**Robotic turf mower for grounds contractors**

**Who and why**
- Contractors look after sports fields and parks under long contracts. They need grass cut daily without a driver, in straight stripes and without a boundary wire.
- Crews move the mowers between sites, hose them down and repair them on the spot.

**Cutting and driving**
- Cut at least 350 mm wide, at 25 to 70 mm, set remotely.
- Follow uneven ground without scalping.
- Mow at 0.8 m/s or more, and climb 25% slopes.
- Run 1.8 h on a charge, drawing 115 W on average.

**Size and mass**
- At most 1,000 mm long, 800 mm wide and 360 mm high, for site gates and van racks.
- At most 28 kg, for two people to lift.

**Existing charging stations**
- The mower drives in nose first, guided by the station's wire-loop signal.
- Two contact arms, 160 mm apart and 162 mm above the ground; tips 30 mm wide and 10 mm high.
- 25.6 V battery system, charged at 9 A; full again within 75 minutes.
- Parking may be 15 mm off to either side.

**Safety**
- IEC 60335-2-107. Notice obstacles ahead and by touch.
- Blades stop on lifting, tilting or a stop button, and stand within 2 s.

**Environment and service**
- Rain, wet clippings, fertiliser and hosing.
- Blades changed in the field within 10 minutes, with hand tools.

**Business**
- 800 a year.
- A professional product above the middle of the market: cost matters, downtime matters more.
- We assemble in our own plant, with machining, welding and sheet shops. Regular suppliers do castings, forgings, extrusions, plastic and rubber mouldings, formed sheet, tube work, printed parts, springs, coatings and electronics.

**Design reasoning**

**What the brief demands in numbers**

At 28 kg on a 25% slope, gravity takes 28 × 9.81 × 0.243 = 67 N. Rolling in grass at a tenth of the weight adds 27 N. On wheels of 130 mm radius, two drives must each give 94 × 0.13 / 2 = 6.1 N m. I plan for 25 kg, with about two thirds on the rear wheels: 82 N each, and 250 N in a threefold shock. A full-speed bump at 1 m/s carries 12.5 J.

**1. Two staggered discs cut the strip**

One 350 mm disc would be simple. At equal tip speed, though, it stores (350/233)² = 2.3 times the energy of a 233 mm one for its motor to stop, and it must ride over ground across its whole width. Two discs side by side leave an uncut strip between them. I stagger them by 175 mm lengthwise and 167 mm sideways. The circles overlap by 66 mm across the strip, lie 9 mm apart at equal height and cut 2 × 83.5 + 233 = 400 mm.

Each disc carries three free-swinging blades of hardened 420 stainless, 0.6 mm thick. At 3,000 rpm and 1 m/s a blade passes every 1,000 / 150 = 6.7 mm. A frameless 0.25 N m motor drives each disc directly. Below the blades a free-turning aluminium disc slides on the turf; two 14 mm holes in it admit a screwdriver to the blade screws.

**2. Raise the heads, not the machine**

Lifting the chassis on its wheels means moving up to 275 N. A head weighs about 13.5 N. Each hangs on two parallel 110 mm arms, so it stays upright, and a strap sets only its lowest position, so it can rise over a bump.

A diagonal spring carries part of the weight: 29 × 40/133 = 8.7 N at a 20 mm cut and 18 × 40/114 = 6.3 N at 80 mm. At most 7.2 N stays on each strap. Both straps wind on 40 mm drums on one shaft, which needs 2 × 7.2 × 0.0206 = 0.3 N m, or 0.56 N m with both springs lost. A worm gearmotor through 18:72 teeth gives 3.6 N m there and holds without current.

**3. Drive at the tail, casters at the nose**

A steered axle needs another actuator and cannot turn on the spot. Two driven rear wheels and two free casters can. Each gearmotor gives 10 N m rated and 20 N m at peak, with a spring brake for slopes.

The wheel's middle lies 64 mm outside the box. Mounted on the gearbox shaft, it would send every shock into the gearbox. A separate axle runs in two 6804 bearings 28 mm apart. A 250 N shock both upward and sideways at the tyre loads the outer one with 250 × (58.75 + 130) / 28 = 1,685 N, against a static rating of about 2.3 kN. At 20 N m the gearbox key presses 3.0 kN on 18 mm² of the 303 stainless axle, 168 MPa against a yield of about 240.

The front blades pass a swinging caster by about 9 mm at the tightest cutting height.

**4. One sealed box is also the rear frame**

Wheel motors and power electronics share a welded 5052 aluminium box. Its 6 mm end plates carry gearmotors, wheel bearings and frame rails, so the wheels' upright loads reach the rails without passing through the 2 mm tub. Sixteen screws clamp the lid through spacers that set the 3 mm foam gasket to 2 mm.

Two 3 mm rails and a 3 mm deck run forward. With 250 N on one caster, swung forward in reverse, the rail's 38 mm web alone sees 250 × 297 / 722 = 103 MPa where its taper ends; 5052-H32 yields at about 193.

**5. The whole shell is the bumper**

A bumper strip senses only where it is fitted. I float the shell on four ball joints over rubber mounts. It shifts 10 mm when touched and rises 10 mm on sliding posts when lifted; Hall sensors read both. Two forward sonars must slow the mower first: at 0.3 m/s a bump holds 1.1 J, about 110 N on average over 10 mm and twice that at the end.

At 1 m/s the same 10 mm would average 1,250 N, too much to leave to the sonars alone. A 60 GHz radar backs them up. It sits on the middle of the contact bar, 150 mm above the ground, and looks out through the shell's nose. The mower exceeds 0.3 m/s only while both sonars and radar find the way clear.

The shell is vacuum-formed ASA. Injection moulding about 0.6 m² at 30 MPa would need a press of some 1,800 tonnes, which 800 a year cannot justify. The blade tips stay about 160 mm inside its side skirts.

**6. Meeting the station and the sky**

Two sprung bronze leaves lie behind nose windows. With up to 15 mm of side error, they still give 3.5 to 7.7 mm at the middle of an arm's tip. A loop coil in the front box follows the station's signal. An RTK antenna under the shell gives the stripes, and a second antenna carries mobile data and Wi-Fi.

**7. Power and cables**

The bought lithium iron phosphate pack holds 25.6 × 8.55 = 219 Wh. A 30 A fuse protects the supply and the main switch isolates it. The stop relay cuts all five motor drivers; with it, two brake relays load the disc motors with resistors, so they brake without power. The Hall sensors would miss a mower that tips with its shell in place, so a tilt sensor on the control board opens the same relays at 25°. A 25% slope tilts the mower by 14°, which leaves 11° for bumps. The boards are drawn without their components. Head cables hang in slack loops. Leads to the front box run behind a sheet guard, away from the blades.

**Making it**
- Sheet: laser-cut and bent, mostly 5052, with inner radii of 2.5 mm on 2 mm sheet and 4 mm on 3 mm. Tabs square the box for welding; the lid's threads and dowel holes follow afterwards.
- Turned parts: 6061 for housings and hubs, 303 stainless for shafts. Bearing seats need diameters held to hundredths.
- Mouldings: glass-filled PA6 for wheels, blade discs and arms; ASA for console, front box and skid caps. All need draft and even walls.
- Tyres: pressed EPDM, parted at mid-tread.
- Lift drums, bearing blocks and large gear: acetal, turned; the gear is then hobbed.
- Gaskets: die-cut foam.

**Putting it together**
1. Weld the box; fit drives, hubs and boards.
2. Build the lid with console and glands; close it, then strap on the battery.
3. Bolt on the rails and the finished deck.
4. Add shell supports, casters and bench-built heads.
5. Fit the lift shaft and straps; level the heads at their slotted lugs.
6. Add sonars, antennas and rear wheels; screw the shell to its sockets.

For service the shell pulls off. The chassis is carried by its front handle and tail skids, or stood on its tail to reach the blades.

**Check against the brief**
- Size: met, 899 × 724 × 325 mm against 1,000 × 800 × 360.
- Mass: to be weighed; estimated at 25 kg against 28.
- Cut: met, 400 mm wide against 350, 20 to 80 mm high against 25 to 70; remote setting to be tested with its software.
- Uneven ground: to be tested. At the 80 mm setting the rear head can rise only about 12 mm before its lug meets the drum; at 70 mm, about 22 mm. If that scalps, the lift shaft must sit higher.
- Speed: met, 7.7 rad/s × 0.13 m = 1.0 m/s against 0.8.
- Slope: torque met, 6.1 of 10 N m. Grip needs a friction of about 0.5; wet grass is to be tested.
- Running time: to be tested. 219 / 115 = 1.9 h, but heavy grass can take 79 W at each disc. 1.8 h takes 207 Wh, so a slightly aged pack falls short; a larger one must be chosen.
- Charging: 8.55 / 9 h = 57 minutes at full current; the final taper is to be tested.
- Docking: contact spacing and side error met (15 mm off, the tips span 50 to 110 mm from the middle, the windows 33 to 126 mm); the arms' reach past the nose lip and the loop guidance are to be tested.
- Stripes without a wire: to be tested under trees.
- Safety standard, obstacle sensing and 2 s blade stop: to be tested; I expect 1.5 to 1.8 s.
- Blade stop on lifting, on tilting and by the stop button: to be tested. The tilt sensor opens the stop relay at 25°, and a 25% slope reaches only arctan 0.25 = 14°.
- Rain, hosing, wet clippings and fertiliser: to be tested. The lift gears are open under the shell. They need a cover and a stainless pinion, as ammonia from fertiliser can crack brass.
- Blade change in 10 minutes, and other repairs on the spot: to be timed.
- Yearly volume: processes suit 800. Product cost: not costed.

A full-speed bump that both sonars and radar miss exceeds the shell's soft travel and could hurt someone. How surely they notice people standing or lying there, also through a wet or dirty nose, is to be tested before release. So is how often tall grass slows the mower for nothing. If sonars and radar miss anyone, the shell needs a longer soft travel.

One joint must still change. The washer that holds each wheel hub would bend at full M6 tension, so its screw is limited to about 2.4 N m beyond the drag of its locking patch. That clamps with about 2,000 N and resists 2,000 × 0.011 = 22 N m of tipping; a 250 N sideways shock brings 250 × 0.13 = 33 N m. A hardened washer that bears full tension must replace it. Whether the hub then stays tight under sideways shocks is to be tested.

design.py (build123d, millimetres) builds the pieces and their assembly, and ends with product, the parts list, where each made piece names the folder of its shop programs. Its other words: bodies: what moves as one, the first standing still; joins: how the copies of a body hold; joints: a tree, each at 0 in the pose drawn; stops: copies that meet at the end of a range; loops: pins that close a linkage; couples: gears, screws, belts and cables; rolls: how it runs on the floor; springs: their two ends; cables: drawn only; order: each copy with the way it comes from, and how far; show: about six seconds of the product at work; along: threaded on before the wire is fixed; slings: cloth or cord fast to two bodies; yearly: how many are made in a year; spec: the ratings, loads, sizes and flows of such a product; drives: what moves each axis. Part 1 of 4:

FILE: design.py
"""Two-head robotic turf mower. x forward from the rear axle, y to its left, z up from the ground."""

import math
from functools import cache

from build123d import *


def tan(degrees):
    return math.tan(math.radians(degrees))


def polar(radius, degrees):
    return radius * math.cos(math.radians(degrees)), radius * math.sin(math.radians(degrees))


def outline(points):
    """A flat face through corners (u, v) or (u, v, radius)."""
    face = Face(Wire.make_polygon([p[:2] for p in points]))
    for u, v, *radius in points:
        if radius and radius[0]:
            face = face.fillet_2d(radius[0], [min(face.vertices(), key=lambda c: math.hypot(c.X - u, c.Y - v))])
    return face if face.normal_at().Z > 0 else -face


def inset(points, depth):
    """Corners listed anticlockwise, each side moved inward by depth; the radii follow."""
    moved = []
    for a, b, c in zip(points[-1:] + points[:-1], points, points[1:] + points[:1]):
        m, n = (Vector(p[1] - q[1], q[0] - p[0]).normalized() for p, q in ((a, b), (b, c)))
        corner = Vector(b[:2]) + (m + n) * (depth / (1 + m.dot(n)))
        moved.append((corner.X, corner.Y, *(r - math.copysign(1, m.cross(n).Z) * depth for r in b[2:])))
    return moved


def across(points, width):
    """A side view (x, z), drawn out evenly to both sides."""
    return Solid.extrude(Plane.XZ.offset(width / 2) * outline(points), (0, width, 0))


def along(points, x0, x1):
    """An end view (y, z), drawn out from x0 to x1."""
    return Solid.extrude(Plane.YZ.offset(x0) * outline(points), (x1 - x0, 0, 0))


def both_sides(shape):
    return [shape, shape.mirror(Plane.XZ)]


def spun(points):
    """A half section (radius, z), turned about z."""
    return Solid.revolve(Plane.XZ * outline(points), 360, Axis.Z)


def stepped(start, *lands, lead=0.5, bore=False):
    """The corners (radius, z) of lands (diameter, end) that follow one another from start, with a lead-in on every free edge."""
    way, corners = -1 if bore else 1, []
    for k, (d, end) in enumerate(lands):
        for z, into, other in ((start, 1, k - 1), (end, -1, k + 1)):
            step = way * (d - lands[other][0]) / 2 if 0 <= other < len(lands) else 2 * lead
            size = min(lead, step / 2)
            corners += [(d / 2 - way * size, z), (d / 2, z + into * size)][::into] if step > 0 else [(d / 2, z)]
        start = end
    return corners


def turned(outside, inside=None):
    return spun([*outside, *(inside or [(0, outside[0][1]), (0, outside[-1][1])])[::-1]])


def sleeve(outer, inner, z0, z1):
    return spun([(inner / 2, z0), (outer / 2, z0), (outer / 2, z1), (inner / 2, z1)])


def reamed(d, z0, z1):
    """A blind bore from z0 up to z1, with a lead-in; its drill goes on for a millimetre."""
    core = (d - 0.3) / 2
    return spun([(0, z0), (d / 2 + 0.5, z0), (d / 2, z0 + 0.5), (d / 2, z1), (core, z1), (core, z1 + 1), (0, z1 + 1 + core / tan(59))])


def tapped(d, z0, z1):
    """A blind thread from z0 to z1; its core hole goes on for three pitches."""
    way, core = math.copysign(1, z1 - z0), (d - PITCH[d]) / 2
    floor = z1 + way * 3 * PITCH[d]
    return spun([(0, z0), (d / 2, z0), (d / 2, z1), (core, z1), (core, floor), (0, floor + way * core / tan(59))])


def bent(points, t, rolled=None):
    """The section of a sheet that lies to the left of the line through points, with the brake's radius, or a rolled one, in each bend."""
    r = rolled or BEND_R[t]
    normals = [Vector(a[1] - b[1], b[0] - a[0]).normalized() for a, b in zip(points, points[1:])]
    near, far = [], []
    for p, m, n in zip(points, normals[:1] + normals, normals + normals[-1:]):
        turn, q = m.cross(n).Z, Vector(p) + (m + n) * (t / (1 + m.dot(n)))
        radii = (0, 0) if abs(turn) < 1e-9 else (r + t, r) if turn > 0 else (r, r + t)
        near.append((*p, radii[0]))
        far.append((q.X, q.Y, radii[1]))
    return near + far[::-1]


def at(x, y, z, way=(0, 0, 1), x_dir=None):
    """A place whose z axis points along way."""
    return Plane((x, y, z), x_dir=x_dir or ((0, way[0], 0) if abs(way[0]) == 1 else (1, 0, 0)), z_dir=way).location


def circle_of(count, diameter, first=0):
    return [polar(diameter / 2, first + 360 / count * k) for k in range(count)]


def grid(xs, ys):
    return [(x, y) for x in xs for y in ys]


def shifted(points, x, y):
    return [(u + x, v + y) for u, v in points]


def either_side(points):
    return [(x, side * y) for side in SIDES for x, y in points]


def oblong(x0, x1, y0, y1, radius=0):
    return [(x0, y0, radius), (x1, y0, radius), (x1, y1, radius), (x0, y1, radius)]


def slab(points, z0, z1):
    """A plan (x, y), drawn out from z0 to z1."""
    return Solid.extrude(Plane.XY.offset(z0) * outline(points), (0, 0, z1 - z0))


def holes(d, points, z0, z1, plane=Plane.XY):
    """Cuts round holes in the piece being built, from z0 to z1 along the plane's normal."""
    add([plane * Solid.make_cylinder(d / 2, z1 - z0, Plane((u, v, z0))) for u, v in points], mode=Mode.SUBTRACT)


UP, DOWN, AHEAD, ASTERN, LEFT, RIGHT = (0, 0, 1), (0, 0, -1), (1, 0, 0), (-1, 0, 0), (0, 1, 0), (0, -1, 0)
SIDES = (-1, 1)  # right, left
PITCH = {3: 0.5, 4: 0.7, 5: 0.8, 6: 1, 8: 1.25}
CLEAR = {3: 3.4, 4: 4.5, 5: 5.5, 6: 6.6, 8: 9}
BEND_R = {2: 2.5, 3: 4}  # inner radius by thickness
GASKET_T, GASKET_GAP = 3, 2  # closed-cell EPDM foam, as cut and as squeezed
SPACER_D, SPACER_HOLE = 6, 6.2  # the screws clamp through these sleeves, which set the squeeze
AXLE_Z = 130


# ---------------------------------------------------------------- shell
SHELL_WALL = 3
TOOL_Z = 40  # foot of the forming tool, below every trim line
DECK_Z, DECK_FALL = 273, 0.06  # the deck's height over the axle, and its fall toward the nose
NOSE_ARC = 1200
TAIL_ARC, TAIL_CORNER = 1600, 110
# Rings of the body from below: half width, nose, tail, nose corner, height over the axle, fall, edge radius (hollow if negative).
# Edges and recesses are rounded as far as the hot sheet needs
BODY_RINGS = [(365, 684, -250, 226, TOOL_Z, 0, 0),
              (354, 674, -240, 222, 110, 0.014, 8),
              (329, 658, -223, 213, 113, 0.01, -6),
              (309, 626, -187, 166, 227, DECK_FALL, 8),
              (275, 571, -114, 134, DECK_Z, DECK_FALL, 8)]
FENDER_SIDE = [(-200, TOOL_Z - 10), (227, TOOL_Z - 10), (128, 310, 108), (-117, 310, 84)]
FENDER_END = [(120, TOOL_Z - 10), (358, TOOL_Z - 10), (326, 320), (256, 320)]
FENDER_EDGE, ROOT_BLEND = 9, 5
ARCH = [(131, TOOL_Z), (123, 150, 150), (78, 240, 75), (-90, 238, 60), (-118, 110), (-118, TOOL_Z)]
PANEL_HALF, PANEL_SPREAD, PANEL_DRAFT, PANEL_EDGE = 204, 0.034, 20, 25  # half width at the axle and at PANEL_FOOT
PANEL_FOOT = 250
PANEL_TOP = [(-100, 302), (200, 321), (460, 325)]  # three points of its arc
PANEL_REAR_SLOPE, PANEL_REAR_EDGE = 45, 30
BROW_X, BROW_EDGE = 427, 8  # foot of the wall between the hoods
HOOD_X, HOOD_SILL, HOOD_MOUTH = 438, 247.5, (70, 240)  # the hoods' ends are routed open
HOOD_ARCHES = [(340, 125, 262, 85), (448, 157, 255, 55)]  # x, centre y, centre z, radius
HOOD_LEGS = (15, 35)  # lean of the inner and the outer flank
VALLEY_Z, VALLEY_HALF, VALLEY_X, VALLEY_LEAN, VALLEY_RAMP, VALLEY_EDGE = 282, 80, 105, 40, 53, 8
KEYPAD_OPENING = [(-96, -74, 8), (63, -59, 8), (63, 59, 8), (-96, 74, 8)]
DECAL_X, DECAL_HALF, DECAL_DEPTH, DECAL_LEAN = (207, 351), 108, 2.5, 60
RECESS_HALF, RECESS_Z, RECESS_DEPTH, RECESS_EDGE, RECESS_LEAN = 146, (122, 184), 8, 7, (15, 35)  # lean of its sill and its ends
WINDOW = [(29, 146, 6), (123, 146, 6), (132, 178, 6), (35, 178, 6)]
SKIRT_LINE = [(0, 62), (365, 62, 200), (515, 80, 200), (700, 80)]
TAIL_TRIM_Z = 123
FRONT_SUPPORT, REAR_SUPPORT = (499, 110, 246), (90, 203, 271)  # x, y and the top of the bolt's pad
PAD_R, PAD_SLOPE = 15, 25
TAIL_MAGNET_X, TAIL_MAGNET_HALF = -107, 12
SHELL_BOLT_HOLE, TAIL_MAGNET_HOLE = 7, 3.4


def ring(half, nose, tail, corner, z, fall, shrink=0):
    """The body's outline on a sloping plane: straight sides, arcs at nose and tail, round corners."""
    plane, stretch = Plane((0, 0, z), x_dir=(1, 0, -fall), z_dir=(fall, 0, 1)), math.hypot(1, fall)

    def end(x, way, arc, radius):
        turn = math.degrees(math.asin((half - radius) / (arc - radius)))
        centre = x * stretch - way * (arc - polar(arc - radius, turn)[0])
        side = [(centre + way * polar(radius, a)[0], half - radius + polar(radius, a)[1]) for a in (90, 45 + turn / 2, turn)]
        return [plane.from_local_coords(p) for p in (*side, (x * stretch, 0), *((u, -v) for u, v in side[::-1]))]

    front, rear = end(nose, 1, NOSE_ARC, corner), end(tail, -1, TAIL_ARC, TAIL_CORNER - shrink)[::-1]
    arcs = lambda p: [Edge.make_three_point_arc(*p[k:k + 3]) for k in (0, 2, 4)]
    return Wire([Edge.make_line(rear[-1], front[0]), *arcs(front), Edge.make_line(front[-1], rear[0]), *arcs(rear)])


def shell_body(depth):
    """Skirt, lip, wall, chamfer and deck, at depth under the outer face."""
    rows = [r[:6] for r in BODY_RINGS]
    side = inset([(0, TOOL_Z), *((r[0], r[4] - r[5] * 300) for r in rows), (0, DECK_Z - DECK_FALL * 300)], depth)[1:-1]
    ends = inset([*((r[1], r[4] - r[5] * r[1]) for r in rows), *((r[2], r[4] - r[5] * r[2]) for r in rows[::-1])], depth)
    rings = []
    for k, (half, nose, _, corner, z, fall) in enumerate(rows):
        (y, side_z), (x1, nose_z), (x0, _) = side[k], ends[k], ends[-1 - k]
        height = (side_z + fall * 300 + nose_z + fall * x1) / 2 if k else TOOL_Z
        m, n = ((0, 1), (0, 1), (2, 3), (2, 4), (3, 4))[k]  # to reach that height, the ring slides along the line through these two
        y, x1, x0 = (line[k][0] + (height - fall * x - line[k][1]) * (line[n][0] - line[m][0]) / (line[n][1] - line[m][1]) for line, x in ((side, 300), (ends, x1), (ends[::-1], x0)))
        rings.append(ring(y, x1, x0, corner - (half - y + nose - x1) / 2, height, fall, half - y))
    body = Solid.make_loft(rings, ruled=True)
    for wire, (*_, radius) in zip(rings[1:], BODY_RINGS[1:]):
        body = body.fillet(abs(radius - depth), [e for e in body.edges() if wire.distance_to(e @ 0.5) < 0.01])
    return body


def fender(depth):
    with BuildPart() as part:
        add(across(inset(FENDER_SIDE, depth), 800))
        add(along(inset(FENDER_END, depth), -300, 300), mode=Mode.INTERSECT)
        sides = [f for f in part.faces() if abs(f.normal_at().Y) > 0.9]
        fillet([e for f in sides for e in f.edges() if e.center().Z > TOOL_Z], FENDER_EDGE - depth)
    return part.part


def panel_crown(depth):
    """All that lies under the centre panel's top arc."""
    arc = Edge.make_three_point_arc(*((x, 0, z) for x, z in PANEL_TOP))
    return Solid.make_cylinder(arc.radius - depth, 600, Plane(arc.arc_center - Vector(0, 300, 0), x_dir=(0, 0, -1), z_dir=(0, 1, 0)))


def hood(depth):
    """A sonar hood: an arch with leaning flanks that grows toward the rear."""
    (x0, y0, _, r0), (x1, y1, _, r1) = HOOD_ARCHES
    inboard = math.hypot(1, (r0 - r1 + y1 - y0) / (x1 - x0))  # the inner flank also slants in plan
    shift, depth = depth * (inboard - 1) / 2, depth * (inboard + 1) / 2
    arches = []
    for x, y, z, radius in HOOD_ARCHES:
        inner, top, outer = (Vector(x, y + shift, z) + Vector(0, *polar(radius - depth, a)) for a in (180 - HOOD_LEGS[0], 90, HOOD_LEGS[1]))
        feet = [p + Vector(0, way * tan(lean), -1) * (p.Z - 200) for p, way, lean in zip((inner, outer), (-1, 1), HOOD_LEGS)]
        arches.append(Wire([Edge.make_line(feet[0], inner), Edge.make_three_point_arc(inner, top, outer), Edge.make_line(outer, feet[1]), Edge.make_line(*feet[::-1])]))
    return Solid.make_loft(arches, ruled=True)


def trough(points, z0, z1, lean):
    """A plan (x, y) at z0 that opens upward by lean."""
    return Solid.make_loft([Wire.make_polygon([(x, y, z) for x, y in inset(points, -(z - z0) * tan(lean))]) for z in (z0, z1)], ruled=True)


def panel(depth):
    """The raised centre panel with its hoods, keypad valley and decal recess."""
    rear_x, rear_z = PANEL_TOP[0]
    low, high = 215, 345
    side = Plane((0, PANEL_HALF, PANEL_FOOT), z_dir=(-PANEL_SPREAD, 1, tan(PANEL_DRAFT))).offset(-depth)
    with BuildPart() as part:
        add(across(inset([(rear_x - (rear_z - 250) * tan(PANEL_REAR_SLOPE), 250), (-120, low), (HOOD_X + 10, low), (HOOD_X + 2, high),
                          (rear_x + (high - rear_z) * tan(PANEL_REAR_SLOPE), high)], depth), 500))
        add(panel_crown(depth), mode=Mode.INTERSECT)
        fillet(part.edges().filter_by(Axis.Y).filter_by(lambda e: e.center().Z > 290).sort_by(Axis.X)[0], PANEL_REAR_EDGE - depth)
        split(bisect_by=side, keep=Keep.BOTTOM)
        add(Solid.make_box(900, 300, 400, Plane((-300, -300, 0))), mode=Mode.SUBTRACT)
        flank = part.faces().sort_by(Axis.Y)[-1]
        fillet([e for e in flank.edges() if e.center().Z > 255 and e.center().X < HOOD_X], PANEL_EDGE - depth)
        brow_x = lambda z: BROW_X - (z - PANEL_FOOT) * tan(PANEL_DRAFT)
        brow = across(inset([(300, 200), (brow_x(200), 200), (brow_x(325.5), 325.5, BROW_EDGE), (385, 325.5), (385, 350), (300, 350)], depth), 2 * HOOD_ARCHES[0][1] + 36)
        behind = Solid.make_box(600, 600, 200, Plane((HOOD_ARCHES[0][0] + 5 - 600, -300, 190)))
        add(behind.fuse(brow, hood(depth)), mode=Mode.INTERSECT)
        mirror(about=Plane.XZ)
        floor_z = VALLEY_Z - depth
        half = VALLEY_HALF + depth * tan(45 - VALLEY_LEAN / 2)
        ramp_x = VALLEY_X + depth * tan(45 - VALLEY_RAMP / 2)
        valley = along([(-half, floor_z), (half, floor_z), (half + 60 * tan(VALLEY_LEAN), floor_z + 60), (-half - 60 * tan(VALLEY_LEAN), floor_z + 60)], -200, 300)
        valley &= across([(-200, floor_z - 5), (ramp_x - 5 * tan(VALLEY_RAMP), floor_z - 5), (ramp_x + 60 * tan(VALLEY_RAMP), floor_z + 60), (-200, floor_z + 60)], 400)
        valley = valley.fillet(VALLEY_EDGE + depth, [e for e in valley.edges() if e.center().Z < floor_z + 50 and e.center().X > -190])
        add(valley, mode=Mode.SUBTRACT)
        fillet([e for e in part.edges(Select.NEW)], VALLEY_EDGE - depth)
        field = inset([(DECAL_X[0], -DECAL_HALF), (DECAL_X[1], -DECAL_HALF), (DECAL_X[1], DECAL_HALF), (DECAL_X[0], DECAL_HALF)], 9 * tan(DECAL_LEAN) - depth * math.hypot(1, tan(DECAL_LEAN)))
        field = (trough(field, 312, 332, DECAL_LEAN) - panel_crown(DECAL_DEPTH + depth)).solid()
        add(field.fillet(RECESS_EDGE + depth, [e for e in field.edges() if e.center().Z < 331]), mode=Mode.SUBTRACT)
        fillet(part.edges(Select.NEW), RECESS_EDGE - depth)
    return part.part


def nose_recess(depth):
    """The field round the docking windows: steeper than the wall, into which it runs out at the top."""
    (*_, nose0, _, _, z0, fall0, _), (*_, nose1, _, _, z1, fall1, _) = BODY_RINGS[2:4]
    z0, z1 = z0 - fall0 * nose0, z1 - fall1 * nose1
    wall_x = lambda z: nose0 + (nose1 - nose0) * (z - z0) / (z1 - z0)
    low, high = RECESS_Z
    lean = (wall_x(low) - RECESS_DEPTH - wall_x(high)) / (high - low)
    radius = lambda z: NOSE_ARC + (high - z) * lean - depth * math.hypot(1, lean)
    floor = Solid.make_cone(radius(100), radius(220), 120, Plane((wall_x(high) - NOSE_ARC, 0, 100), x_dir=(-1, 0, 0), z_dir=(0, 0, 1)))
    sill, end = RECESS_LEAN

    def frame(x):
        z = low - (x - wall_x(low) + RECESS_DEPTH) * tan(sill) - depth * math.hypot(1, tan(sill))
        y = RECESS_HALF + (x - wall_x(low) + 20) * tan(end) + depth
        return (Plane.YZ.offset(x) * outline([(-y, z, 12 + depth), (y, z, 12 + depth), (y + 26, z + 95), (-y - 26, z + 95)])).outer_wire()

    field = Solid.make_loft([frame(600), frame(662)], ruled=True)
    field = (field - floor).solid()
    return field.fillet(RECESS_EDGE + depth, field.faces().filter_by(GeomType.CONE)[0].edges().sort_by(Axis.Z)[:5])


def bolt_pad(top, depth):
    radius = PAD_R - depth * tan(PAD_SLOPE / 2)
    pad = Solid.make_cone(radius + 10 / tan(PAD_SLOPE), radius, 10, Plane(Vector(top) - Vector(0, 0, depth + 10)))
    return pad.fillet(RECESS_EDGE - depth, pad.edges().sort_by(Axis.Z)[-1:])


@cache
def shell_form(depth):
    """The whole formed shape, solid, at depth under the outer face: the tool is this at one wall's depth."""
    with BuildPart() as part:
        add(shell_body(depth))
        add(nose_recess(depth), mode=Mode.SUBTRACT)
        fillet(part.edges(Select.NEW), RECESS_EDGE - depth)
        add(both_sides(bolt_pad(FRONT_SUPPORT, depth)))
        fillet(part.edges(Select.NEW), RECESS_EDGE + depth)
        add(both_sides(fender(depth)))
        fillet([e for e in part.edges(Select.NEW) if e.center().Z > TOOL_Z + 8], ROOT_BLEND + depth)
        add(panel(depth))
        fillet(part.edges(Select.NEW), ROOT_BLEND + depth)
        add(both_sides(bolt_pad(REAR_SUPPORT, depth)))
        scoop = Solid.make_cone(PAD_R - 2 + 0.9 * depth, PAD_R + 4 + 0.9 * depth, 60, Plane(Vector(REAR_SUPPORT) - Vector(0, 0, depth)))
        add(both_sides(scoop.fillet(ROOT_BLEND + depth, scoop.edges().sort_by(Axis.Z)[:1])), mode=Mode.SUBTRACT)
    return part.part


def skirt_trim():
    """What is routed away under the rim, seen from the side."""
    return [(-300, 0), (SKIRT_LINE[-1][0], 0), *SKIRT_LINE[::-1], (0, TAIL_TRIM_Z), (-300, TAIL_TRIM_Z)]


@cache
def make_shell():
    with BuildPart() as part:
        add(shell_form(0))
        add(across(skirt_trim(), 800), mode=Mode.SUBTRACT)
        add(shell_form(SHELL_WALL), mode=Mode.SUBTRACT)
        add(across(ARCH, 800), mode=Mode.SUBTRACT)
        add(both_sides(along(WINDOW, 590, 700)), mode=Mode.SUBTRACT)
        add(both_sides(Solid.make_box(16, HOOD_MOUTH[1] - HOOD_MOUTH[0], 80, Plane((HOOD_X, HOOD_MOUTH[0], HOOD_SILL)))), mode=Mode.SUBTRACT)
        with BuildSketch(Plane.XY.offset(VALLEY_Z + 5)):
            add(outline(KEYPAD_OPENING))
            with Locations((TAIL_MAGNET_X, TAIL_MAGNET_HALF), (TAIL_MAGNET_X, -TAIL_MAGNET_HALF)):
                Circle(TAIL_MAGNET_HOLE / 2)
        extrude(amount=-15, mode=Mode.SUBTRACT)
        for x, y, z in (FRONT_SUPPORT, REAR_SUPPORT):
            with Locations((x, y, z), (x, -y, z)):
                Hole(SHELL_BOLT_HOLE / 2, 10)
    return part.part


# ---------------------------------------------------------------- rear wheel (z runs outward from the web's inner face)
WHEEL_WALL, WHEEL_DRAFT = 3.5, 1
RIM_R, RIM_SEAT_R, RIM_FACE, RIM_BACK, RIM_LIP = 120, 115, 20.5, -31.5, 3.5
WEB_R, WEB_BORE = 54, 36.2
SPOKES, SPOKE_TIP, POCKET_R, POCKET_FLOOR, POCKET_FLOOR_R, POCKET_DRAFT = 6, 8, 55, -14, 84, 4
RING_D, RING_BORE, RING_T, RING_PCD = 100, 58.5, 2, 84
RING_HOLES = [polar(RING_PCD / 2, 30 + 60 * k) for k in range(SPOKES)]
TYRE_R, LUGS, LUG_WIDE, LUG_LONG, LUG_HIGH = 124, 24, 13, 16, 6
TYRE_WIDE = RIM_FACE - RIM_LIP - RIM_BACK
TYRE_KEYS, TYRE_KEY = 6, (6, 1.5)


def wheel_pocket(grow):
    """One of the pockets between the spokes, with grow added to its sides and floor."""
    tip = Vector(polar(RIM_SEAT_R, 180 / SPOKES)) + Vector(polar(SPOKE_TIP / 2, 180 / SPOKES - 90))
    far = tip + (tip - Vector(POCKET_R, 0)) * 0.4
    wedge = inset([(POCKET_R, 0), (far.X, -far.Y), (far.X + 30, 0), (far.X, far.Y)], (WHEEL_WALL - POCKET_FLOOR + 10) * tan(POCKET_DRAFT) - grow)
    bowl = inset([(-10, POCKET_FLOOR), (POCKET_FLOOR_R, POCKET_FLOOR), (RIM_SEAT_R + 2, RIM_FACE + 2), (-10, RIM_FACE + 2)], -grow)
    return trough(wedge, POCKET_FLOOR - 10, RIM_FACE + 10, POCKET_DRAFT) & spun([(max(r, 0), z) for r, z in bowl])


def rim_seat(grow=0):
    """The tyre's seat: drafted, with keys that drive the tyre."""
    foot = RIM_SEAT_R - TYRE_WIDE * tan(WHEEL_DRAFT) + grow
    with BuildPart() as part:
        add(spun([(0, RIM_BACK), (foot, RIM_BACK), (RIM_SEAT_R + grow, RIM_BACK + TYRE_WIDE), (0, RIM_BACK + TYRE_WIDE)]))
        wide, high = TYRE_KEY[0] / 2 + 2 * grow, foot + TYRE_KEY[1] + grow
        key = trough([(foot - 3, -wide), (high, -wide), (high, wide), (foot - 3, wide)], RIM_BACK, RIM_BACK + TYRE_WIDE, WHEEL_DRAFT)
        add([key.rotate(Axis.Z, 360 / TYRE_KEYS * (k + 0.5)) for k in range(TYRE_KEYS)])
    return part.part


@cache
def make_rear_wheel():
    turns = [360 / SPOKES * k for k in range(SPOKES)]
    lip_z, inner_r = RIM_FACE - RIM_LIP, RIM_SEAT_R - WHEEL_WALL
    with BuildPart() as room:
        add(spun([(0, RIM_BACK - 1), (inner_r, RIM_BACK - 1), (inner_r - 1, lip_z - 1.5), (WEB_R + 0.5, 0), (0, 0)]))
        add([wheel_pocket(WHEEL_WALL).rotate(Axis.Z, a) for a in turns], mode=Mode.SUBTRACT)
    with BuildPart() as part:
        add(rim_seat())
        add(spun([(0, lip_z), (RIM_R, lip_z), (RIM_R, RIM_FACE - 1), (RIM_R - 1, RIM_FACE), (0, RIM_FACE)]))
        collar = RING_BORE / 2 - 0.25
        add(spun([(0, WHEEL_WALL), (collar - 3, WHEEL_WALL), (collar - 2.5, WHEEL_WALL + 2), (collar - 0.1, WHEEL_WALL + 2), (collar, WHEEL_WALL), (WEB_R, WHEEL_WALL),
                  (RIM_SEAT_R + 1, RIM_FACE), (0, RIM_FACE)]), mode=Mode.SUBTRACT)
        add([wheel_pocket(0).rotate(Axis.Z, a) for a in turns], mode=Mode.SUBTRACT)
        add(room.part, mode=Mode.SUBTRACT)
        Cylinder(WEB_BORE / 2, 20, mode=Mode.SUBTRACT)
        with Locations(*RING_HOLES):
            Cylinder(2.75, 20, mode=Mode.SUBTRACT)
    return part.part


@cache
def make_tyre():
    middle = RIM_BACK + TYRE_WIDE / 2
    with BuildPart() as part:
        add(spun([(100, RIM_BACK), (RIM_R, RIM_BACK), (TYRE_R - 0.5, RIM_BACK + 8, 6), (TYRE_R, middle), (TYRE_R - 0.5, RIM_BACK + TYRE_WIDE - 8, 6), (RIM_R, RIM_BACK + TYRE_WIDE), (100, RIM_BACK + TYRE_WIDE)]))
        add(rim_seat(0.05), mode=Mode.SUBTRACT)
        half = LUG_WIDE / 2
        lug = Solid.extrude(Plane.YZ.offset(RIM_R) * outline([(-half, 0), (half, 0), (half - 0.5, LUG_LONG, 5), (0.5 - half, LUG_LONG, 5)]), (12, 0, 0))
        lug &= spun([(0, 0), (TYRE_R + LUG_HIGH, 0), (TYRE_R + LUG_HIGH - 0.5, LUG_LONG + 1), (0, LUG_LONG + 1)])
        add([Location((0, 0, middle), (0, 0, 180 / LUGS * k)) * Rot(180 * (k % 2), 0, 0) * lug for k in range(2 * LUGS)])
    return part.part


@cache
def make_hub_ring():
    with BuildPart() as part:
        with BuildSketch():
            Circle(RING_D / 2)
            Circle(RING_BORE / 2, mode=Mode.SUBTRACT)
            with Locations(*RING_HOLES):
                Circle(2.75, mode=Mode.SUBTRACT)
        extrude(amount=RING_T)
    return part.part


# ---------------------------------------------------------------- wheel drive (z runs outward from the box's end plate)
BOX_HALF, END_T = 222, 6
END_Y = BOX_HALF + END_T
WHEEL_AT = 71.5  # the wheel's web
GEARBOX_PILOT, GEARBOX_HOLES, GEARBOX_SHAFT, GEARBOX_KEY = 36, circle_of(4, 48), (12, 19), (4, 1, 15)  # shaft: diameter, end; key: width, from, to
CARRIER_FLANGE, CARRIER_HOLES, CARRIER_RING = 9, circle_of(4, 64, 45), (75, 2)  # O-ring, outside the screws: bore, cord
CARRIER_GROOVE, GEARBOX_SINK = (2.5, 1.5), 9.2
WHEEL_BEARINGS, WHEEL_SEAL_AT = (2, 30), 40  # 6804 and a 22 x 32 x 7 lip seal
CARRIER_OUTSIDE = stepped(-3, (GEARBOX_PILOT - 0.1, 0), (88, CARRIER_FLANGE), (42, 48))
SEAT_FIT, SHAFT_FIT = 0.01, 0.005  # a bearing's seat is this much under its outer ring (M7), and its shaft this much over its bore (k5)
# Of a pair, the bearing at the shaft's collar is pressed onto the shaft first and floats in its seat (H7); a spacer joins the two inner rings.
FLOAT_FIT, END_FLOAT = 0.01, 0.2
CARRIER_INSIDE = stepped(-3, (32 - SEAT_FIT, WHEEL_BEARINGS[0] + 7), (29, WHEEL_BEARINGS[1] - END_FLOAT), (32 + FLOAT_FIT, 48), bore=True)
AXLE_SPACER_OUTSIDE, AXLE_SPACER_INSIDE = (stepped(WHEEL_BEARINGS[0] + 7, (d, WHEEL_BEARINGS[1]), lead=0.3, bore=bore) for d, bore in ((23.5, False), (20.1, True)))
AXLE_START, HUB_START, AXLE_END, HUB_BORE = -1.5, 50, 68, 17
HUB_SEAT, AXLE_WASHER = AXLE_END + 0.5, (22, 3)  # the washer clamps the hub to the axle's collar: diameter, thickness
AXLE_OUTSIDE = stepped(AXLE_START, (20 + SHAFT_FIT, WHEEL_BEARINGS[1] + 7), (22, HUB_START), (HUB_BORE - 0.03, AXLE_END))
AXLE_SOCKET, AXLE_KEYWAY, AXLE_THREAD = 24, (7.8, 16), 13  # end of the bore; keyway: floor, end; depth
AXLE_GROOVE = (19, WHEEL_BEARINGS[0] - 1.3, WHEEL_BEARINGS[0])
HUB_KEY, HUB_KEY_FLOOR, HUB_KEYWAY = (5, 52, 66), 5.5, 10.8  # DIN 6885
HUB_END, HUB_FLANGE, HUB_CAP_T = 78, 8, 2
HUB_OUTSIDE = stepped(HUB_START, (34, WHEEL_AT - HUB_FLANGE), (98, WHEEL_AT), (WEB_BORE - 0.2, HUB_END))
HUB_INSIDE = stepped(HUB_START, (HUB_BORE, HUB_SEAT), (AXLE_WASHER[0] + 0.5, HUB_END), bore=True)
HUB_CAP_HOLES, HUB_CAP_THREAD = circle_of(4, 29, 80), 7


@cache
def make_bearing_carrier():
    with BuildPart() as part:
        add(turned(CARRIER_OUTSIDE, CARRIER_INSIDE))
        middle, (wide, deep) = sum(CARRIER_RING), CARRIER_GROOVE
        add(sleeve(middle + wide, middle - wide, 0, deep), mode=Mode.SUBTRACT)
        holes(CLEAR[6], CARRIER_HOLES, 0, CARRIER_FLANGE)
    return part.part


@cache
def make_wheel_axle():
    with BuildPart() as part:
        add(turned(AXLE_OUTSIDE))
        add(sleeve(24, *AXLE_GROOVE), mode=Mode.SUBTRACT)
        add(reamed(GEARBOX_SHAFT[0], AXLE_START, AXLE_SOCKET), mode=Mode.SUBTRACT)
        add(slab(oblong(0, AXLE_KEYWAY[0], -GEARBOX_KEY[0] / 2, GEARBOX_KEY[0] / 2), AXLE_START, AXLE_KEYWAY[1]), mode=Mode.SUBTRACT)
        add(tapped(6, AXLE_END, AXLE_END - AXLE_THREAD), mode=Mode.SUBTRACT)
        add(parallel_key(*HUB_KEY, HUB_KEY_FLOOR), mode=Mode.SUBTRACT)
    return part.part


@cache
def make_axle_spacer():
    with BuildPart() as part:
        add(turned(AXLE_SPACER_OUTSIDE, AXLE_SPACER_INSIDE))
    return part.part


@cache
def make_axle_washer():
    outside, t = AXLE_WASHER
    with BuildPart() as part:
        add(sleeve(outside, CLEAR[6], 0, t))
    return part.part


@cache
def make_wheel_hub():
    with BuildPart() as part:
        add(turned(HUB_OUTSIDE, HUB_INSIDE))
        add(slab(oblong(0, HUB_KEYWAY, -HUB_KEY[0] / 2, HUB_KEY[0] / 2), HUB_START, HUB_SEAT), mode=Mode.SUBTRACT)
        holes(5, RING_HOLES, WHEEL_AT - HUB_FLANGE, WHEEL_AT)
        with Locations(*HUB_CAP_HOLES):
            add(tapped(3, HUB_END, HUB_END - HUB_CAP_THREAD), mode=Mode.SUBTRACT)
    return part.part


@cache
def make_hub_cap():
    with BuildPart() as part:
        with BuildSketch():
            Circle(WEB_BORE / 2 + 0.4)
            with Locations(*HUB_CAP_HOLES):
                Circle(CLEAR[3] / 2, mode=Mode.SUBTRACT)
        extrude(amount=HUB_CAP_T)
    return part.part


# ---------------------------------------------------------------- rear box (x from the axle)
BOX_X, BOX_FLOOR, BOX_TOP, BOX_T = (-130, 50), 79, 185, 2
END_HALF, SKID_X, SKID_HALF, TONGUE_X, TONGUE_HALF = BOX_TOP - AXLE_Z, -156, 70, 135, 25
RAIL_BOLTS = [(85, -12), (85, 12), (122, 0)]  # x, and z from the axle
RIM_T, RIM_X = 6, (-144, 64)
RIM_OUTSIDE, RIM_OPENING = oblong(*RIM_X, -241, 241, 7), oblong(-127, 47, -221, 221, 6)
# For welding, the tub's tabs and the end plates' lugs stand in notches of the rim, which sets the box square.
TAB_YS, TAB_WIDE, TAB_HIGH, END_LUG, NOTCH_PLAY = (-195, 195), 20, RIM_T - 0.5, 6, 0.1
LID_T, LID_Z = 2, BOX_TOP + RIM_T + GASKET_GAP
LID_TOP = LID_Z + LID_T
LID_HOLES = [*grid((-137, 57), (-234, -156, -78, 0, 78, 156, 234)), (-40, -234), (-40, 234)]
LID_SPACER_D, LID_PINS, LID_PIN_D = 7.1, [(-137, -117), (57, 39)], 4  # the spacers are clinched into the lid, which lands on two dowels
LID_GASKET_HOLE = LID_SPACER_D + 0.2
DRIVE_BOARD, CONTROL_BOARD, BOARD_T = (-116, -34, -219, 145), (-116, -34, -65, 35), 1.6  # x0, x1, y0, y1
CONTROL_HOLES, DRIVE_HOLES = grid((-111, -39), (-60, 30)), grid((-111, -39), (-214, -114, 140))
STANDOFF_D, STANDOFF_HIGH, PILLAR_HIGH = 4.2, 12, 40
SWITCH_PLUG, XT60_PITCH = (-75, 68), 7.2
MAIN_FUSE, FUSE_PEG = (-92, SWITCH_PLUG[1] + XT60_PITCH / 2), 2.4  # its holder is located by a peg
DRIVE_BOARD_Z = BOX_FLOOR + STANDOFF_HIGH
CONTROL_BOARD_Z = DRIVE_BOARD_Z + BOARD_T + PILLAR_HIGH
HARNESS_GLAND, FRONT_HEAD_GLAND, REAR_HEAD_GLAND = LID_GLANDS = [(-46, -100), (-46, -134), (-46, -181)]  # M16
BATTERY_GLAND, RADIO_GLAND, POWER_GLAND = LID_THREE_WAY_GLANDS = [(-106, 50), (-108, -50), (-100, -105)]  # M20
SENSOR_GLAND = (-100, -155)  # M20, four ways
MAIN_SWITCH_AT, CONSOLE_WAY = (-110, 15), (-45, 0, 44)  # x, y, diameter
BATTERY_AT, BATTERY, PAD_T, PAD_GAP = (-32, 148), (165, 110, 64), 3, 2.2
PAD_OUTLINE = inset(oblong(-BATTERY[0] / 2, BATTERY[0] / 2, -BATTERY[1] / 2, BATTERY[1] / 2, 13), 5)
STRAP_T, STRAP_WIDE, STRAP_FOOT = 2, 50, 18
STRAP_HOLES = grid((-14, 14), [s * (BATTERY[1] / 2 + 13.5) for s in SIDES])
LID_STUD, CLINCH_HOLE = 4, 6.4  # for flush self-clinching studs M4, which keep the lid tight, and for self-clinching nuts M5
SOUNDER_AT, VENT_AT = (10, -200), (-100, -200)
STAND_X, STAND_T, STAND_FOOT, STAND_HIGH, STAND_HALF, STAND_HOLES = -170, 3, 42, 39, 88, LID_HOLES[2:5]
STAND_GAP_HALF, STAND_GAP_Z = 56, 16  # between its ears a hand reaches the main switch from under the tail


@cache
def make_box_tub():
    (rear, front), high = BOX_X, BOX_TOP - BOX_FLOOR
    tab_top = high + TAB_HIGH
    tabs = [(y + way * TAB_WIDE / 2, z) for y in TAB_YS for way, z in ((-1, high), (-1, tab_top), (1, tab_top), (1, high))]
    with BuildPart() as part:
        add(across(bent([(rear, tab_top), (rear, 0), (front, 0), (front, tab_top)], BOX_T), 2 * BOX_HALF))
        add(along([(-BOX_HALF, 0), (-BOX_HALF, high), *tabs, (BOX_HALF, high), (BOX_HALF, 0)], rear, front), mode=Mode.INTERSECT)
        holes(STANDOFF_D, CONTROL_HOLES + DRIVE_HOLES, 0, BOX_T)
    return part.part


@cache
def make_end_plate():
    """The same above and below the axle, so that one plate serves both ends. Its rear end is a skid."""
    (rear, front), lug_top = RIM_X, END_HALF + TAB_HIGH
    upper = [(TONGUE_X, TONGUE_HALF, 8), (front, TONGUE_HALF, 6), (front, lug_top, 2), (front - END_LUG, lug_top), (front - END_LUG, END_HALF),
             (rear + END_LUG, END_HALF), (rear + END_LUG, lug_top), (rear - 2, lug_top, 1), (rear - 2, SKID_HALF, 4), (SKID_X, SKID_HALF, 5)]
    with BuildPart() as part:
        add(slab(upper + [(x, -z, *rest) for x, z, *rest in upper[::-1]], 0, END_T))
        holes(GEARBOX_PILOT, [(0, 0)], 0, END_T)
        holes(6, CARRIER_HOLES, 0, END_T)
        holes(CLEAR[6], RAIL_BOLTS, 0, END_T)
        with Locations(*((x, y, END_T) for x, y in GEARBOX_HOLES)):
            CounterSinkHole(CLEAR[4] / 2, GEARBOX_SINK / 2, counter_sink_angle=90)
    return part.part


@cache
def make_box_rim():
    (rear, front), lug, tab = RIM_X, END_LUG + NOTCH_PLAY, TAB_WIDE / 2 + NOTCH_PLAY
    with BuildPart() as part:
        with BuildSketch():
            add(outline(RIM_OUTSIDE))
            add(outline(RIM_OPENING), mode=Mode.SUBTRACT)
            with Locations(*((0, y) for y in TAB_YS)):
                add(outline(oblong(BOX_X[0] - NOTCH_PLAY, BOX_X[1] + NOTCH_PLAY, -tab, tab)), mode=Mode.SUBTRACT)
            with Locations(*grid((rear, front), [side * (END_Y - END_T / 2) for side in SIDES])):
                Rectangle(2 * lug, END_T + 2 * NOTCH_PLAY, mode=Mode.SUBTRACT)
        extrude(amount=RIM_T)
        holes(4, LID_HOLES, 0, RIM_T)
        holes(LID_PIN_D - 0.02, LID_PINS, 0, RIM_T)
    return part.part


@cache
def make_lid_gasket():
    return flat_gasket(RIM_OUTSIDE, RIM_OPENING, LID_HOLES + LID_PINS, LID_GASKET_HOLE)


@cache
def make_box_lid():
    with BuildPart() as part:
        add(slab(RIM_OUTSIDE, 0, LID_T))
        holes(LID_SPACER_D, LID_HOLES, 0, LID_T)
        holes(LID_PIN_D + 0.3, LID_PINS, 0, LID_T)
        holes(16.2, LID_GLANDS, 0, LID_T)
        holes(20.2, [*LID_THREE_WAY_GLANDS, SENSOR_GLAND], 0, LID_T)
        holes(12.2, [MAIN_SWITCH_AT, VENT_AT], 0, LID_T)
        holes(BUTTON_HOLE, [SOUNDER_AT], 0, LID_T)
        holes(CONSOLE_WAY[2], [CONSOLE_WAY[:2]], 0, LID_T)
        holes(LID_STUD, LID_STUDS, 0, LID_T)
    return part.part


@cache
def make_tail_stand():
    """With the shell pulled off, the robot is stood on its tail for service: on these two ears and the two skids, leaning toward its underside."""
    half = [(STAND_HALF, -1, 0), (STAND_HALF, STAND_HIGH, 8), (STAND_GAP_HALF, STAND_HIGH, 8), (STAND_GAP_HALF, STAND_GAP_Z, 8)]
    with BuildPart() as part:
        add(across(bent([(STAND_X, STAND_HIGH), (STAND_X, 0), (STAND_X + STAND_FOOT, 0)], STAND_T), 2 * STAND_HALF))
        add(along(half + [(-y, z, r) for y, z, r in half[::-1]], STAND_X, 0), mode=Mode.INTERSECT)
        add(slab(oblong(STAND_X - 10, STAND_X + STAND_FOOT, -STAND_HALF, STAND_HALF, 6), 0, STAND_HIGH), mode=Mode.INTERSECT)
        holes(CLEAR[4], STAND_HOLES, 0, STAND_T)
    return part.part


@cache
def make_battery_strap():
    half, high = BATTERY[1] / 2 + BEND_R[STRAP_T], PAD_GAP + BATTERY[2]
    with BuildPart() as part:
        add(along(bent([(-half - STRAP_FOOT, 0), (-half, 0), (-half, high), (half, high), (half, 0), (half + STRAP_FOOT, 0)], STRAP_T), -STRAP_WIDE / 2, STRAP_WIDE / 2))
        add(slab(oblong(-STRAP_WIDE / 2, STRAP_WIDE / 2, -half - STRAP_FOOT, half + STRAP_FOOT, 4), 0, 100), mode=Mode.INTERSECT)
        holes(CLEAR[4], STRAP_HOLES, 0, STRAP_T)
    return part.part


@cache
def make_battery_pad():
    with BuildPart() as part:
        add(slab(PAD_OUTLINE, 0, PAD_T))
    return part.part


def bare_board(x0, x1, y0, y1, fixings, ways=(), way_d=0):
    with BuildPart() as part:
        add(slab(oblong(x0, x1, y0, y1), 0, BOARD_T))
        holes(3.2, fixings, 0, BOARD_T)
        if ways:
            holes(way_d, ways, 0, BOARD_T)
    return part.part


@cache
def make_drive_board():
    return bare_board(*DRIVE_BOARD, CONTROL_HOLES + DRIVE_HOLES, [MAIN_FUSE], FUSE_PEG)


@cache
def make_control_board():
    return bare_board(*CONTROL_BOARD, CONTROL_HOLES)


# ---------------------------------------------------------------- keypad console (z from its flange)
CONSOLE_Z, CONSOLE_TOP = LID_TOP + GASKET_GAP, 271
CONSOLE_HIGH, CONSOLE_WALL, CONSOLE_DRAFT, CONSOLE_FLANGE_T = CONSOLE_TOP - CONSOLE_Z, 3.5, 2, 3
CONSOLE_FACE = [(-79, -57, 8), (45, -47, 8), (45, 47, 8), (-79, 57, 8)]
CONSOLE_FLANGE, CONSOLE_HOLES = oblong(-89, 53, -71, 71, 6), [(x, s * y) for x, y in ((-62, 65), (30, 62)) for s in SIDES]
LID_STUDS = CONSOLE_HOLES + [(BATTERY_AT[0] + x, BATTERY_AT[1] + y) for x, y in STRAP_HOLES]
BUTTON_X, BUTTON_HOLE, TAIL_SLOT = 5, 22.3, oblong(-55, -51, -9, 9)
KEYS, LAMPS, MEMBRANE_T = grid([-39], (-24, 0, 24)), grid([-60], (-24, 0, 24)), 0.8
SENSOR_HOLES = [(-8, 0), (8, 0)]
TAIL_SENSOR_DROP = 18  # under the console's face
TAIL_SENSOR = at(CONSOLE_FACE[0][0] - TAIL_SENSOR_DROP * tan(CONSOLE_DRAFT), 0, CONSOLE_HIGH - TAIL_SENSOR_DROP, (-1, 0, tan(CONSOLE_DRAFT)), RIGHT)


def cup(points, high, draft, depth, edge):
    """A drafted block on z = 0 whose top is the plan given, at depth under its faces."""
    plans = [Plane.XY.offset(z) * outline(inset(points, depth - (high - z) * tan(draft))) for z in (0, high - depth)]
    block = Solid.make_loft([plan.outer_wire() for plan in plans], ruled=True)
    return block.fillet(edge - depth, block.edges().group_by(Axis.Z)[-1])


def flange(points, thickness):
    return Solid.make_loft([(Plane.XY.offset(z) * outline(inset(points, z * tan(2)))).outer_wire() for z in (0, thickness)], ruled=True)


def console_moulding():
    with BuildPart() as part:
        add(cup(CONSOLE_FACE, CONSOLE_HIGH, CONSOLE_DRAFT, 0, 4.5))
        add(flange(CONSOLE_FLANGE, CONSOLE_FLANGE_T))
        add(cup(CONSOLE_FACE, CONSOLE_HIGH, CONSOLE_DRAFT, CONSOLE_WALL, 4.5), mode=Mode.SUBTRACT)
        holes(SPACER_HOLE, CONSOLE_HOLES, 0, CONSOLE_FLANGE_T)
        holes(BUTTON_HOLE, [(BUTTON_X, 0)], CONSOLE_HIGH - CONSOLE_WALL, CONSOLE_HIGH)
        add(slab(TAIL_SLOT, CONSOLE_HIGH - CONSOLE_WALL, CONSOLE_HIGH), mode=Mode.SUBTRACT)
    return part.part


@cache
def make_console():
    with BuildPart() as part:
        add(console_moulding())
        holes(CLEAR[3], SENSOR_HOLES, -5, 1, Plane(TAIL_SENSOR))
    return part.part


def flat_gasket(outside, opening, fixings, hole=SPACER_HOLE):
    with BuildPart() as part:
        add(slab(outside, 0, GASKET_T))
        add(slab(opening, 0, GASKET_T), mode=Mode.SUBTRACT)
        holes(hole, fixings, 0, GASKET_T)
    return part.part


@cache
def make_console_gasket():
    return flat_gasket(CONSOLE_FLANGE, CONSOLE_FACE, CONSOLE_HOLES)


# ---------------------------------------------------------------- cutting head (z from the cutting plane)
CUT_HEIGHT, CUT_RANGE = 50, (20, 80)
HEADS = [(185, -83.5), (360, 83.5)]  # staggered: two blade circles of 233 cut 400
BLADE_PIVOT_R, BLADE, BLADE_T, BLADE_HOLE, BLADE_BEVEL, BLADE_LAND = 86, (-10, 30, 18), 0.6, 7.3, 20, 0.1  # blade: from, to, width
DISC_R, DISC_Z, DISC_WALL, DISC_CROWN, DISC_HIGH, DISC_HOLES = 100, 2.4, 3, 5, 8, circle_of(3, 35, 60)
BLADE_SEATS = circle_of(6, 2 * BLADE_PIVOT_R)  # three or six blades
DISC_TOP, DISC_BORE = DISC_Z + DISC_CROWN + DISC_WALL, 22.2
SKID_Z, SKID_T, SKID_ACCESS, SKID_HOLES = -5, 2.5, 14, circle_of(3, 34, 30)
SKID_CARRIER_OUTSIDE = stepped(SKID_Z, (44, SKID_Z + 8.5))
SKID_CARRIER_INSIDE = stepped(SKID_Z, (22 - SEAT_FIT, SKID_Z + 7), (19, SKID_Z + 8.5), lead=0.3, bore=True)
CAP_R, CAP_HIGH, CAP_WALL, CAP_WELL = 30, 9, 2.5, 9
SPINDLE_D, SPINDLE_END, DISC_HUB_TOP, DISC_HUB_FLANGE, DISC_HUB_THREAD = 8, 14, 28.5, 7, 12.5
SPINDLE_NOSE_D = SPINDLE_D - 0.03  # slides through the bearings and into the hub
SPINDLE_FLAT, SPINDLE_FLAT_WIDE, SET_SCREW_Z = 3, 6, 22.5  # the set screw stands in a sunk flat, so that the disc stays on if the screw eases
DISC_HUB_OUTSIDE = stepped(SKID_Z + 0.2, (8 + SHAFT_FIT, SKID_Z + 7), (11.5, DISC_Z + DISC_CROWN), (22, DISC_TOP), (48, DISC_TOP + DISC_HUB_FLANGE), (22, DISC_HUB_TOP), lead=0.4)
HOUSING_Z, HOUSING_TOP, HOUSING_D, HOUSING_HOLES, HOUSING_THREAD = 30, 104, 71, circle_of(4, 63, 45), 12
SPINDLE_BEARINGS, STATOR_Z, STATOR_D, ROTOR_BORE = (40, 57), 70, 50, 26  # 608; frameless motor 50 x 8
HOUSING_OUTSIDE = stepped(HOUSING_Z, (32, 58), (HOUSING_D, HOUSING_TOP))
HOUSING_INSIDE = stepped(HOUSING_Z, (22 - SEAT_FIT, SPINDLE_BEARINGS[0] + 7), (19, SPINDLE_BEARINGS[1] - END_FLOAT), (22 + FLOAT_FIT, SPINDLE_BEARINGS[1] + 7), (47.6, STATOR_Z), (STATOR_D + 0.05, HOUSING_TOP), lead=0.4, bore=True)
SPINDLE_GROOVE = (7.6, SPINDLE_BEARINGS[0] - 0.9, SPINDLE_BEARINGS[0])  # the nose rises to the bearings' size across it
SPINDLE_NOSE = [*stepped(SPINDLE_END, (SPINDLE_NOSE_D, SPINDLE_GROOVE[1]))[:2], (SPINDLE_NOSE_D / 2, SPINDLE_GROOVE[1]), ((SPINDLE_D + SHAFT_FIT) / 2, SPINDLE_GROOVE[2])]
SPINDLE_OUTSIDE = SPINDLE_NOSE + stepped(SPINDLE_GROOVE[2], (SPINDLE_D + SHAFT_FIT, SPINDLE_BEARINGS[1] + 7), (11.5, STATOR_Z - 4), (29, STATOR_Z - 2), (ROTOR_BORE - 0.04, STATOR_Z + 10))[2:]
GUARD_FOOT, GUARD_WEB, GUARD_BORE, LEAD_HOLE, LEAD_AT = STATOR_Z + 8, (85, 87), 47, 5, (0, 20)  # the motor's leads rise through the web, outside the rotor
GUARD_OUTSIDE = stepped(GUARD_FOOT, (STATOR_D - 0.1, HOUSING_TOP), lead=0.3)
MOTOR_PLUG, MOTOR_PLUG_AT = (22, 13, 9), (0, -12)
HEAD_RING, HEAD_GROOVE, YOKE_T, YOKE_INSIDE = (53, 1.5), (2, 1.15), 3, 78  # O-ring: bore, cord; its groove: width, depth
YOKE_TOP, YOKE_HALF = HOUSING_TOP + YOKE_T, YOKE_INSIDE / 2 + YOKE_T
WEBBING, STRAP_EYE = (25, 1.2), 8  # the screws clamp through a ring in each eye
LUG_X = (HEADS[1][0] - HEADS[0][0] - WEBBING[1]) / 2  # both straps hang in one line, midway between the heads, so that both heads rise alike
LUG_START, LUG_FOOT_HALF, LUG_HALF, LUG_TOP = 14, 29, 15, 158
LUG_HOLES, LUG_SLOT_Z, LUG_SLOT_PLAY = [(x, y) for x, y in HOUSING_HOLES if x > 0], 146, 3
PIVOT_X, PIVOT_ZS, PIN_D, SPIGOT_D = 48, (36, 76), 8, 6
BUSH_D, BUSH_LONG, BUSH_FLANGE, BUSH_PLAY, ARM_PLAY = 10, 10, (15, 1), 0.05, 0.6
ARM_LONG, ARM_LEVEL_AT = 110, 70  # the arms lie level at this cutting height
ARM_WIDE, ARM_HIGH, ARM_WEB, ARM_RIB, KNUCKLE_D, KNUCKLE_LONG, ARM_DRAFT = YOKE_INSIDE - 2 * BUSH_FLANGE[1] - ARM_PLAY, 12, 3, 2.5, 15, 14, 1.5
ARM_REACH = math.sqrt(ARM_LONG**2 - (ARM_LEVEL_AT - CUT_HEIGHT) ** 2)
HANGER_HOLES = grid((3, 23), (-20, 20))
# A pin goes in from the right through holes reamed in line, and one screw draws its shoulder against the left cheek. Its free end takes a spring's hook and a spanner.
PIN_START, PIN_END, PIN_THREAD, PIN_FLATS = 0.3 - YOKE_HALF, YOKE_HALF + 15, 12, (6, 5)  # flats: across, long
PIN_OUTSIDE = stepped(PIN_START, (SPIGOT_D - 0.02, -YOKE_INSIDE / 2), (PIN_D, PIN_END), lead=0.3)
ANCHOR_HOOK = YOKE_HALF + 7
PIN_GROOVE = (5, ANCHOR_HOOK - 1, ANCHOR_HOOK + 1)

# The spring's lengths are those between the two pins; inside its hooks it is 13 longer. It is wound with an initial tension, in newtons.
SPRING_WIRE, SPRING_D, SPRING_COILS, SPRING_FREE, SPRING_TENSION = 1.4, 12, 50, 92, 10.5
SPRING_LONG = math.hypot(ARM_REACH, ARM_LEVEL_AT - CUT_HEIGHT + PIVOT_ZS[1] - PIVOT_ZS[0]) - PIN_D


def arm_angle(cut_height):
    return math.degrees(math.asin((cut_height - ARM_LEVEL_AT) / ARM_LONG))


@cache
def make_blade():
    start, end, wide = BLADE
    run = (BLADE_T - BLADE_LAND) / tan(BLADE_BEVEL)
    half = [(wide / 2, 0), (wide / 2, BLADE_LAND), (wide / 2 - run, BLADE_T)]
    with BuildPart() as part:
        add(along(half + [(-y, z) for y, z in half[::-1]], start, end))
        holes(BLADE_HOLE, [(0, 0)], 0, BLADE_T)
    return part.part


@cache
def make_blade_disc():
    crown, top = DISC_Z + DISC_CROWN, DISC_Z + DISC_HIGH
    floor = DISC_Z + DISC_WALL
    with BuildPart() as part:
        add(spun([(DISC_BORE / 2, crown), (28, crown, 3), (38, DISC_Z, 5), (DISC_R, DISC_Z), (DISC_R - 0.2, top), (DISC_R - 2.7, top), (DISC_R - 3, floor, 1.5), (38.7, floor, 2), (28.7, DISC_TOP, 5), (DISC_BORE / 2, DISC_TOP)]))
        rib = along([(-1.1, floor - 1), (1.1, floor - 1), (0.9, top - 1), (-0.9, top - 1)], 32, DISC_R - 1.5)
        add([rib.rotate(Axis.Z, 30 + 60 * k) for k in range(6)])
        with Locations(*BLADE_SEATS):
            add(spun([(0, floor - 1), (6.2, floor - 1), (6, top), (0, top)]))
        holes(6, BLADE_SEATS, DISC_Z, top)
        holes(CLEAR[4], DISC_HOLES, crown, DISC_TOP)
    return part.part


@cache
def make_disc_hub():
    with BuildPart() as part:
        add(turned(DISC_HUB_OUTSIDE))
        r = SPINDLE_D / 2
        add(spun([(0, SPINDLE_END), (r - 0.1, SPINDLE_END), (r - 0.1, SPINDLE_END + 0.5), (r, SPINDLE_END + 0.5), (r, DISC_HUB_TOP - 0.4), (r + 0.4, DISC_HUB_TOP), (0, DISC_HUB_TOP)]), mode=Mode.SUBTRACT)
        add(tapped(4, SKID_Z + 0.2, SKID_Z + 0.2 + DISC_HUB_THREAD), mode=Mode.SUBTRACT)
        holes(4, DISC_HOLES, DISC_TOP, DISC_TOP + DISC_HUB_FLANGE)
        holes(5, [(0, SET_SCREW_Z)], 0, 12, Plane.YZ)
    return part.part


@cache
def make_skid_carrier():
    with BuildPart() as part:
        add(turned(SKID_CARRIER_OUTSIDE, SKID_CARRIER_INSIDE))
        holes(4, SKID_HOLES, SKID_Z, SKID_Z + 10)
    return part.part


@cache
def make_skid_disc():
    """Freewheels under the blades; turned by hand, its holes let a driver reach each blade screw."""
    with BuildPart() as part:
        add(sleeve(2 * DISC_R, 19, 0, SKID_T))
        holes(SKID_ACCESS, circle_of(2, 2 * BLADE_PIVOT_R, 90), 0, SKID_T)
        holes(CLEAR[4], SKID_HOLES, 0, SKID_T)
    return part.part


@cache
def make_skid_cap():
    def dome(depth):
        with BuildPart() as half:
            with BuildSketch(Plane.XZ):
                with BuildLine():
                    crown = ThreePointArc((CAP_R - 0.1 - depth, 3 - 0.9 * depth), (CAP_R / 2, CAP_HIGH - 1.5 - 1.05 * depth), (0, CAP_HIGH - depth))
                    Polyline(crown @ 1, (0, 0), (CAP_R - depth, 0), crown @ 0)
                make_face()
            revolve(axis=Axis.Z)
        return half.part

    seats = [(x, -y) for x, y in SKID_HOLES]
    with BuildPart() as room:
        add(dome(CAP_WALL))
        with Locations(*seats):
            add(Solid.make_cone(CAP_WELL / 2 + 1.8, CAP_WELL / 2 + 2.2, CAP_HIGH), mode=Mode.SUBTRACT)
    with BuildPart() as part:
        add(dome(0))
        add(room.part, mode=Mode.SUBTRACT)
        with Locations(*((x, y, CAP_WALL) for x, y in seats)):
            add(Solid.make_cone(CAP_WELL / 2 - 0.2, CAP_WELL / 2 + 0.2, CAP_HIGH), mode=Mode.SUBTRACT)
        holes(CLEAR[4], seats, 0, CAP_WALL)
    return part.part


@cache
def make_spindle():
    with BuildPart() as part:
        add(turned(SPINDLE_OUTSIDE))
        add(sleeve(10, *SPINDLE_GROOVE), mode=Mode.SUBTRACT)
        add(slab(oblong(SPINDLE_FLAT, 5, -5, 5), SET_SCREW_Z - SPINDLE_FLAT_WIDE / 2, SET_SCREW_Z + SPINDLE_FLAT_WIDE / 2), mode=Mode.SUBTRACT)
    return part.part


@cache
def make_motor_housing():
    with BuildPart() as part:
        add(turned(HOUSING_OUTSIDE, HOUSING_INSIDE))
        with Locations(*HOUSING_HOLES):
            add(tapped(4, HOUSING_TOP, HOUSING_TOP - HOUSING_THREAD), mode=Mode.SUBTRACT)
        middle, (wide, deep) = sum(HEAD_RING), HEAD_GROOVE
        add(sleeve(middle + wide, middle - wide, HOUSING_TOP - deep, HOUSING_TOP), mode=Mode.SUBTRACT)
    return part.part


@cache
def make_rotor_guard():
    """Stands on the stator, under the yoke, and parts the room for the leads and their plug from the rotor."""
    with BuildPart() as part:
        add(turned(GUARD_OUTSIDE))
        holes(GUARD_BORE, [(0, 0)], GUARD_FOOT, GUARD_WEB[0])
        holes(GUARD_BORE, [(0, 0)], GUARD_WEB[1], HOUSING_TOP)
        holes(LEAD_HOLE, [LEAD_AT], *GUARD_WEB)
    return part.part


def pivot_holes(points):
    """Cuts the seats of the pins (x, z) in both cheeks of the piece being built."""
    holes(PIN_D + 0.02, points, 0, YOKE_HALF, Plane.XZ)
    holes(SPIGOT_D, points, -YOKE_HALF, 0, Plane.XZ)


def channel(top, bottom, x0, x1):
    """An upturned U, as wide inside as the arms need."""
    return along(bent([(YOKE_HALF, bottom), (YOKE_HALF, top), (-YOKE_HALF, top), (-YOKE_HALF, bottom)], YOKE_T), x0, x1)


@cache
def make_head_yoke():
    """Closes the motor housing and carries its pivots."""
    lower, upper = PIVOT_ZS
    cheek = [(-36, YOKE_TOP + 1), (-36, HOUSING_TOP - 20, 6), (PIVOT_X - 10, lower - 10, 10), (PIVOT_X + 11, lower - 10, 10), (PIVOT_X + 11, upper + 10, 8), (36, upper + 10, 4), (36, YOKE_TOP + 1)]
    with BuildPart() as part:
        add(channel(YOKE_TOP, 0, -40, 70))
        add(across(cheek, 100), mode=Mode.INTERSECT)
        holes(16.2, [(0, 0)], HOUSING_TOP, YOKE_TOP)
        holes(CLEAR[4], HOUSING_HOLES, HOUSING_TOP, YOKE_TOP)
        pivot_holes(grid([PIVOT_X], PIVOT_ZS))
    return part.part
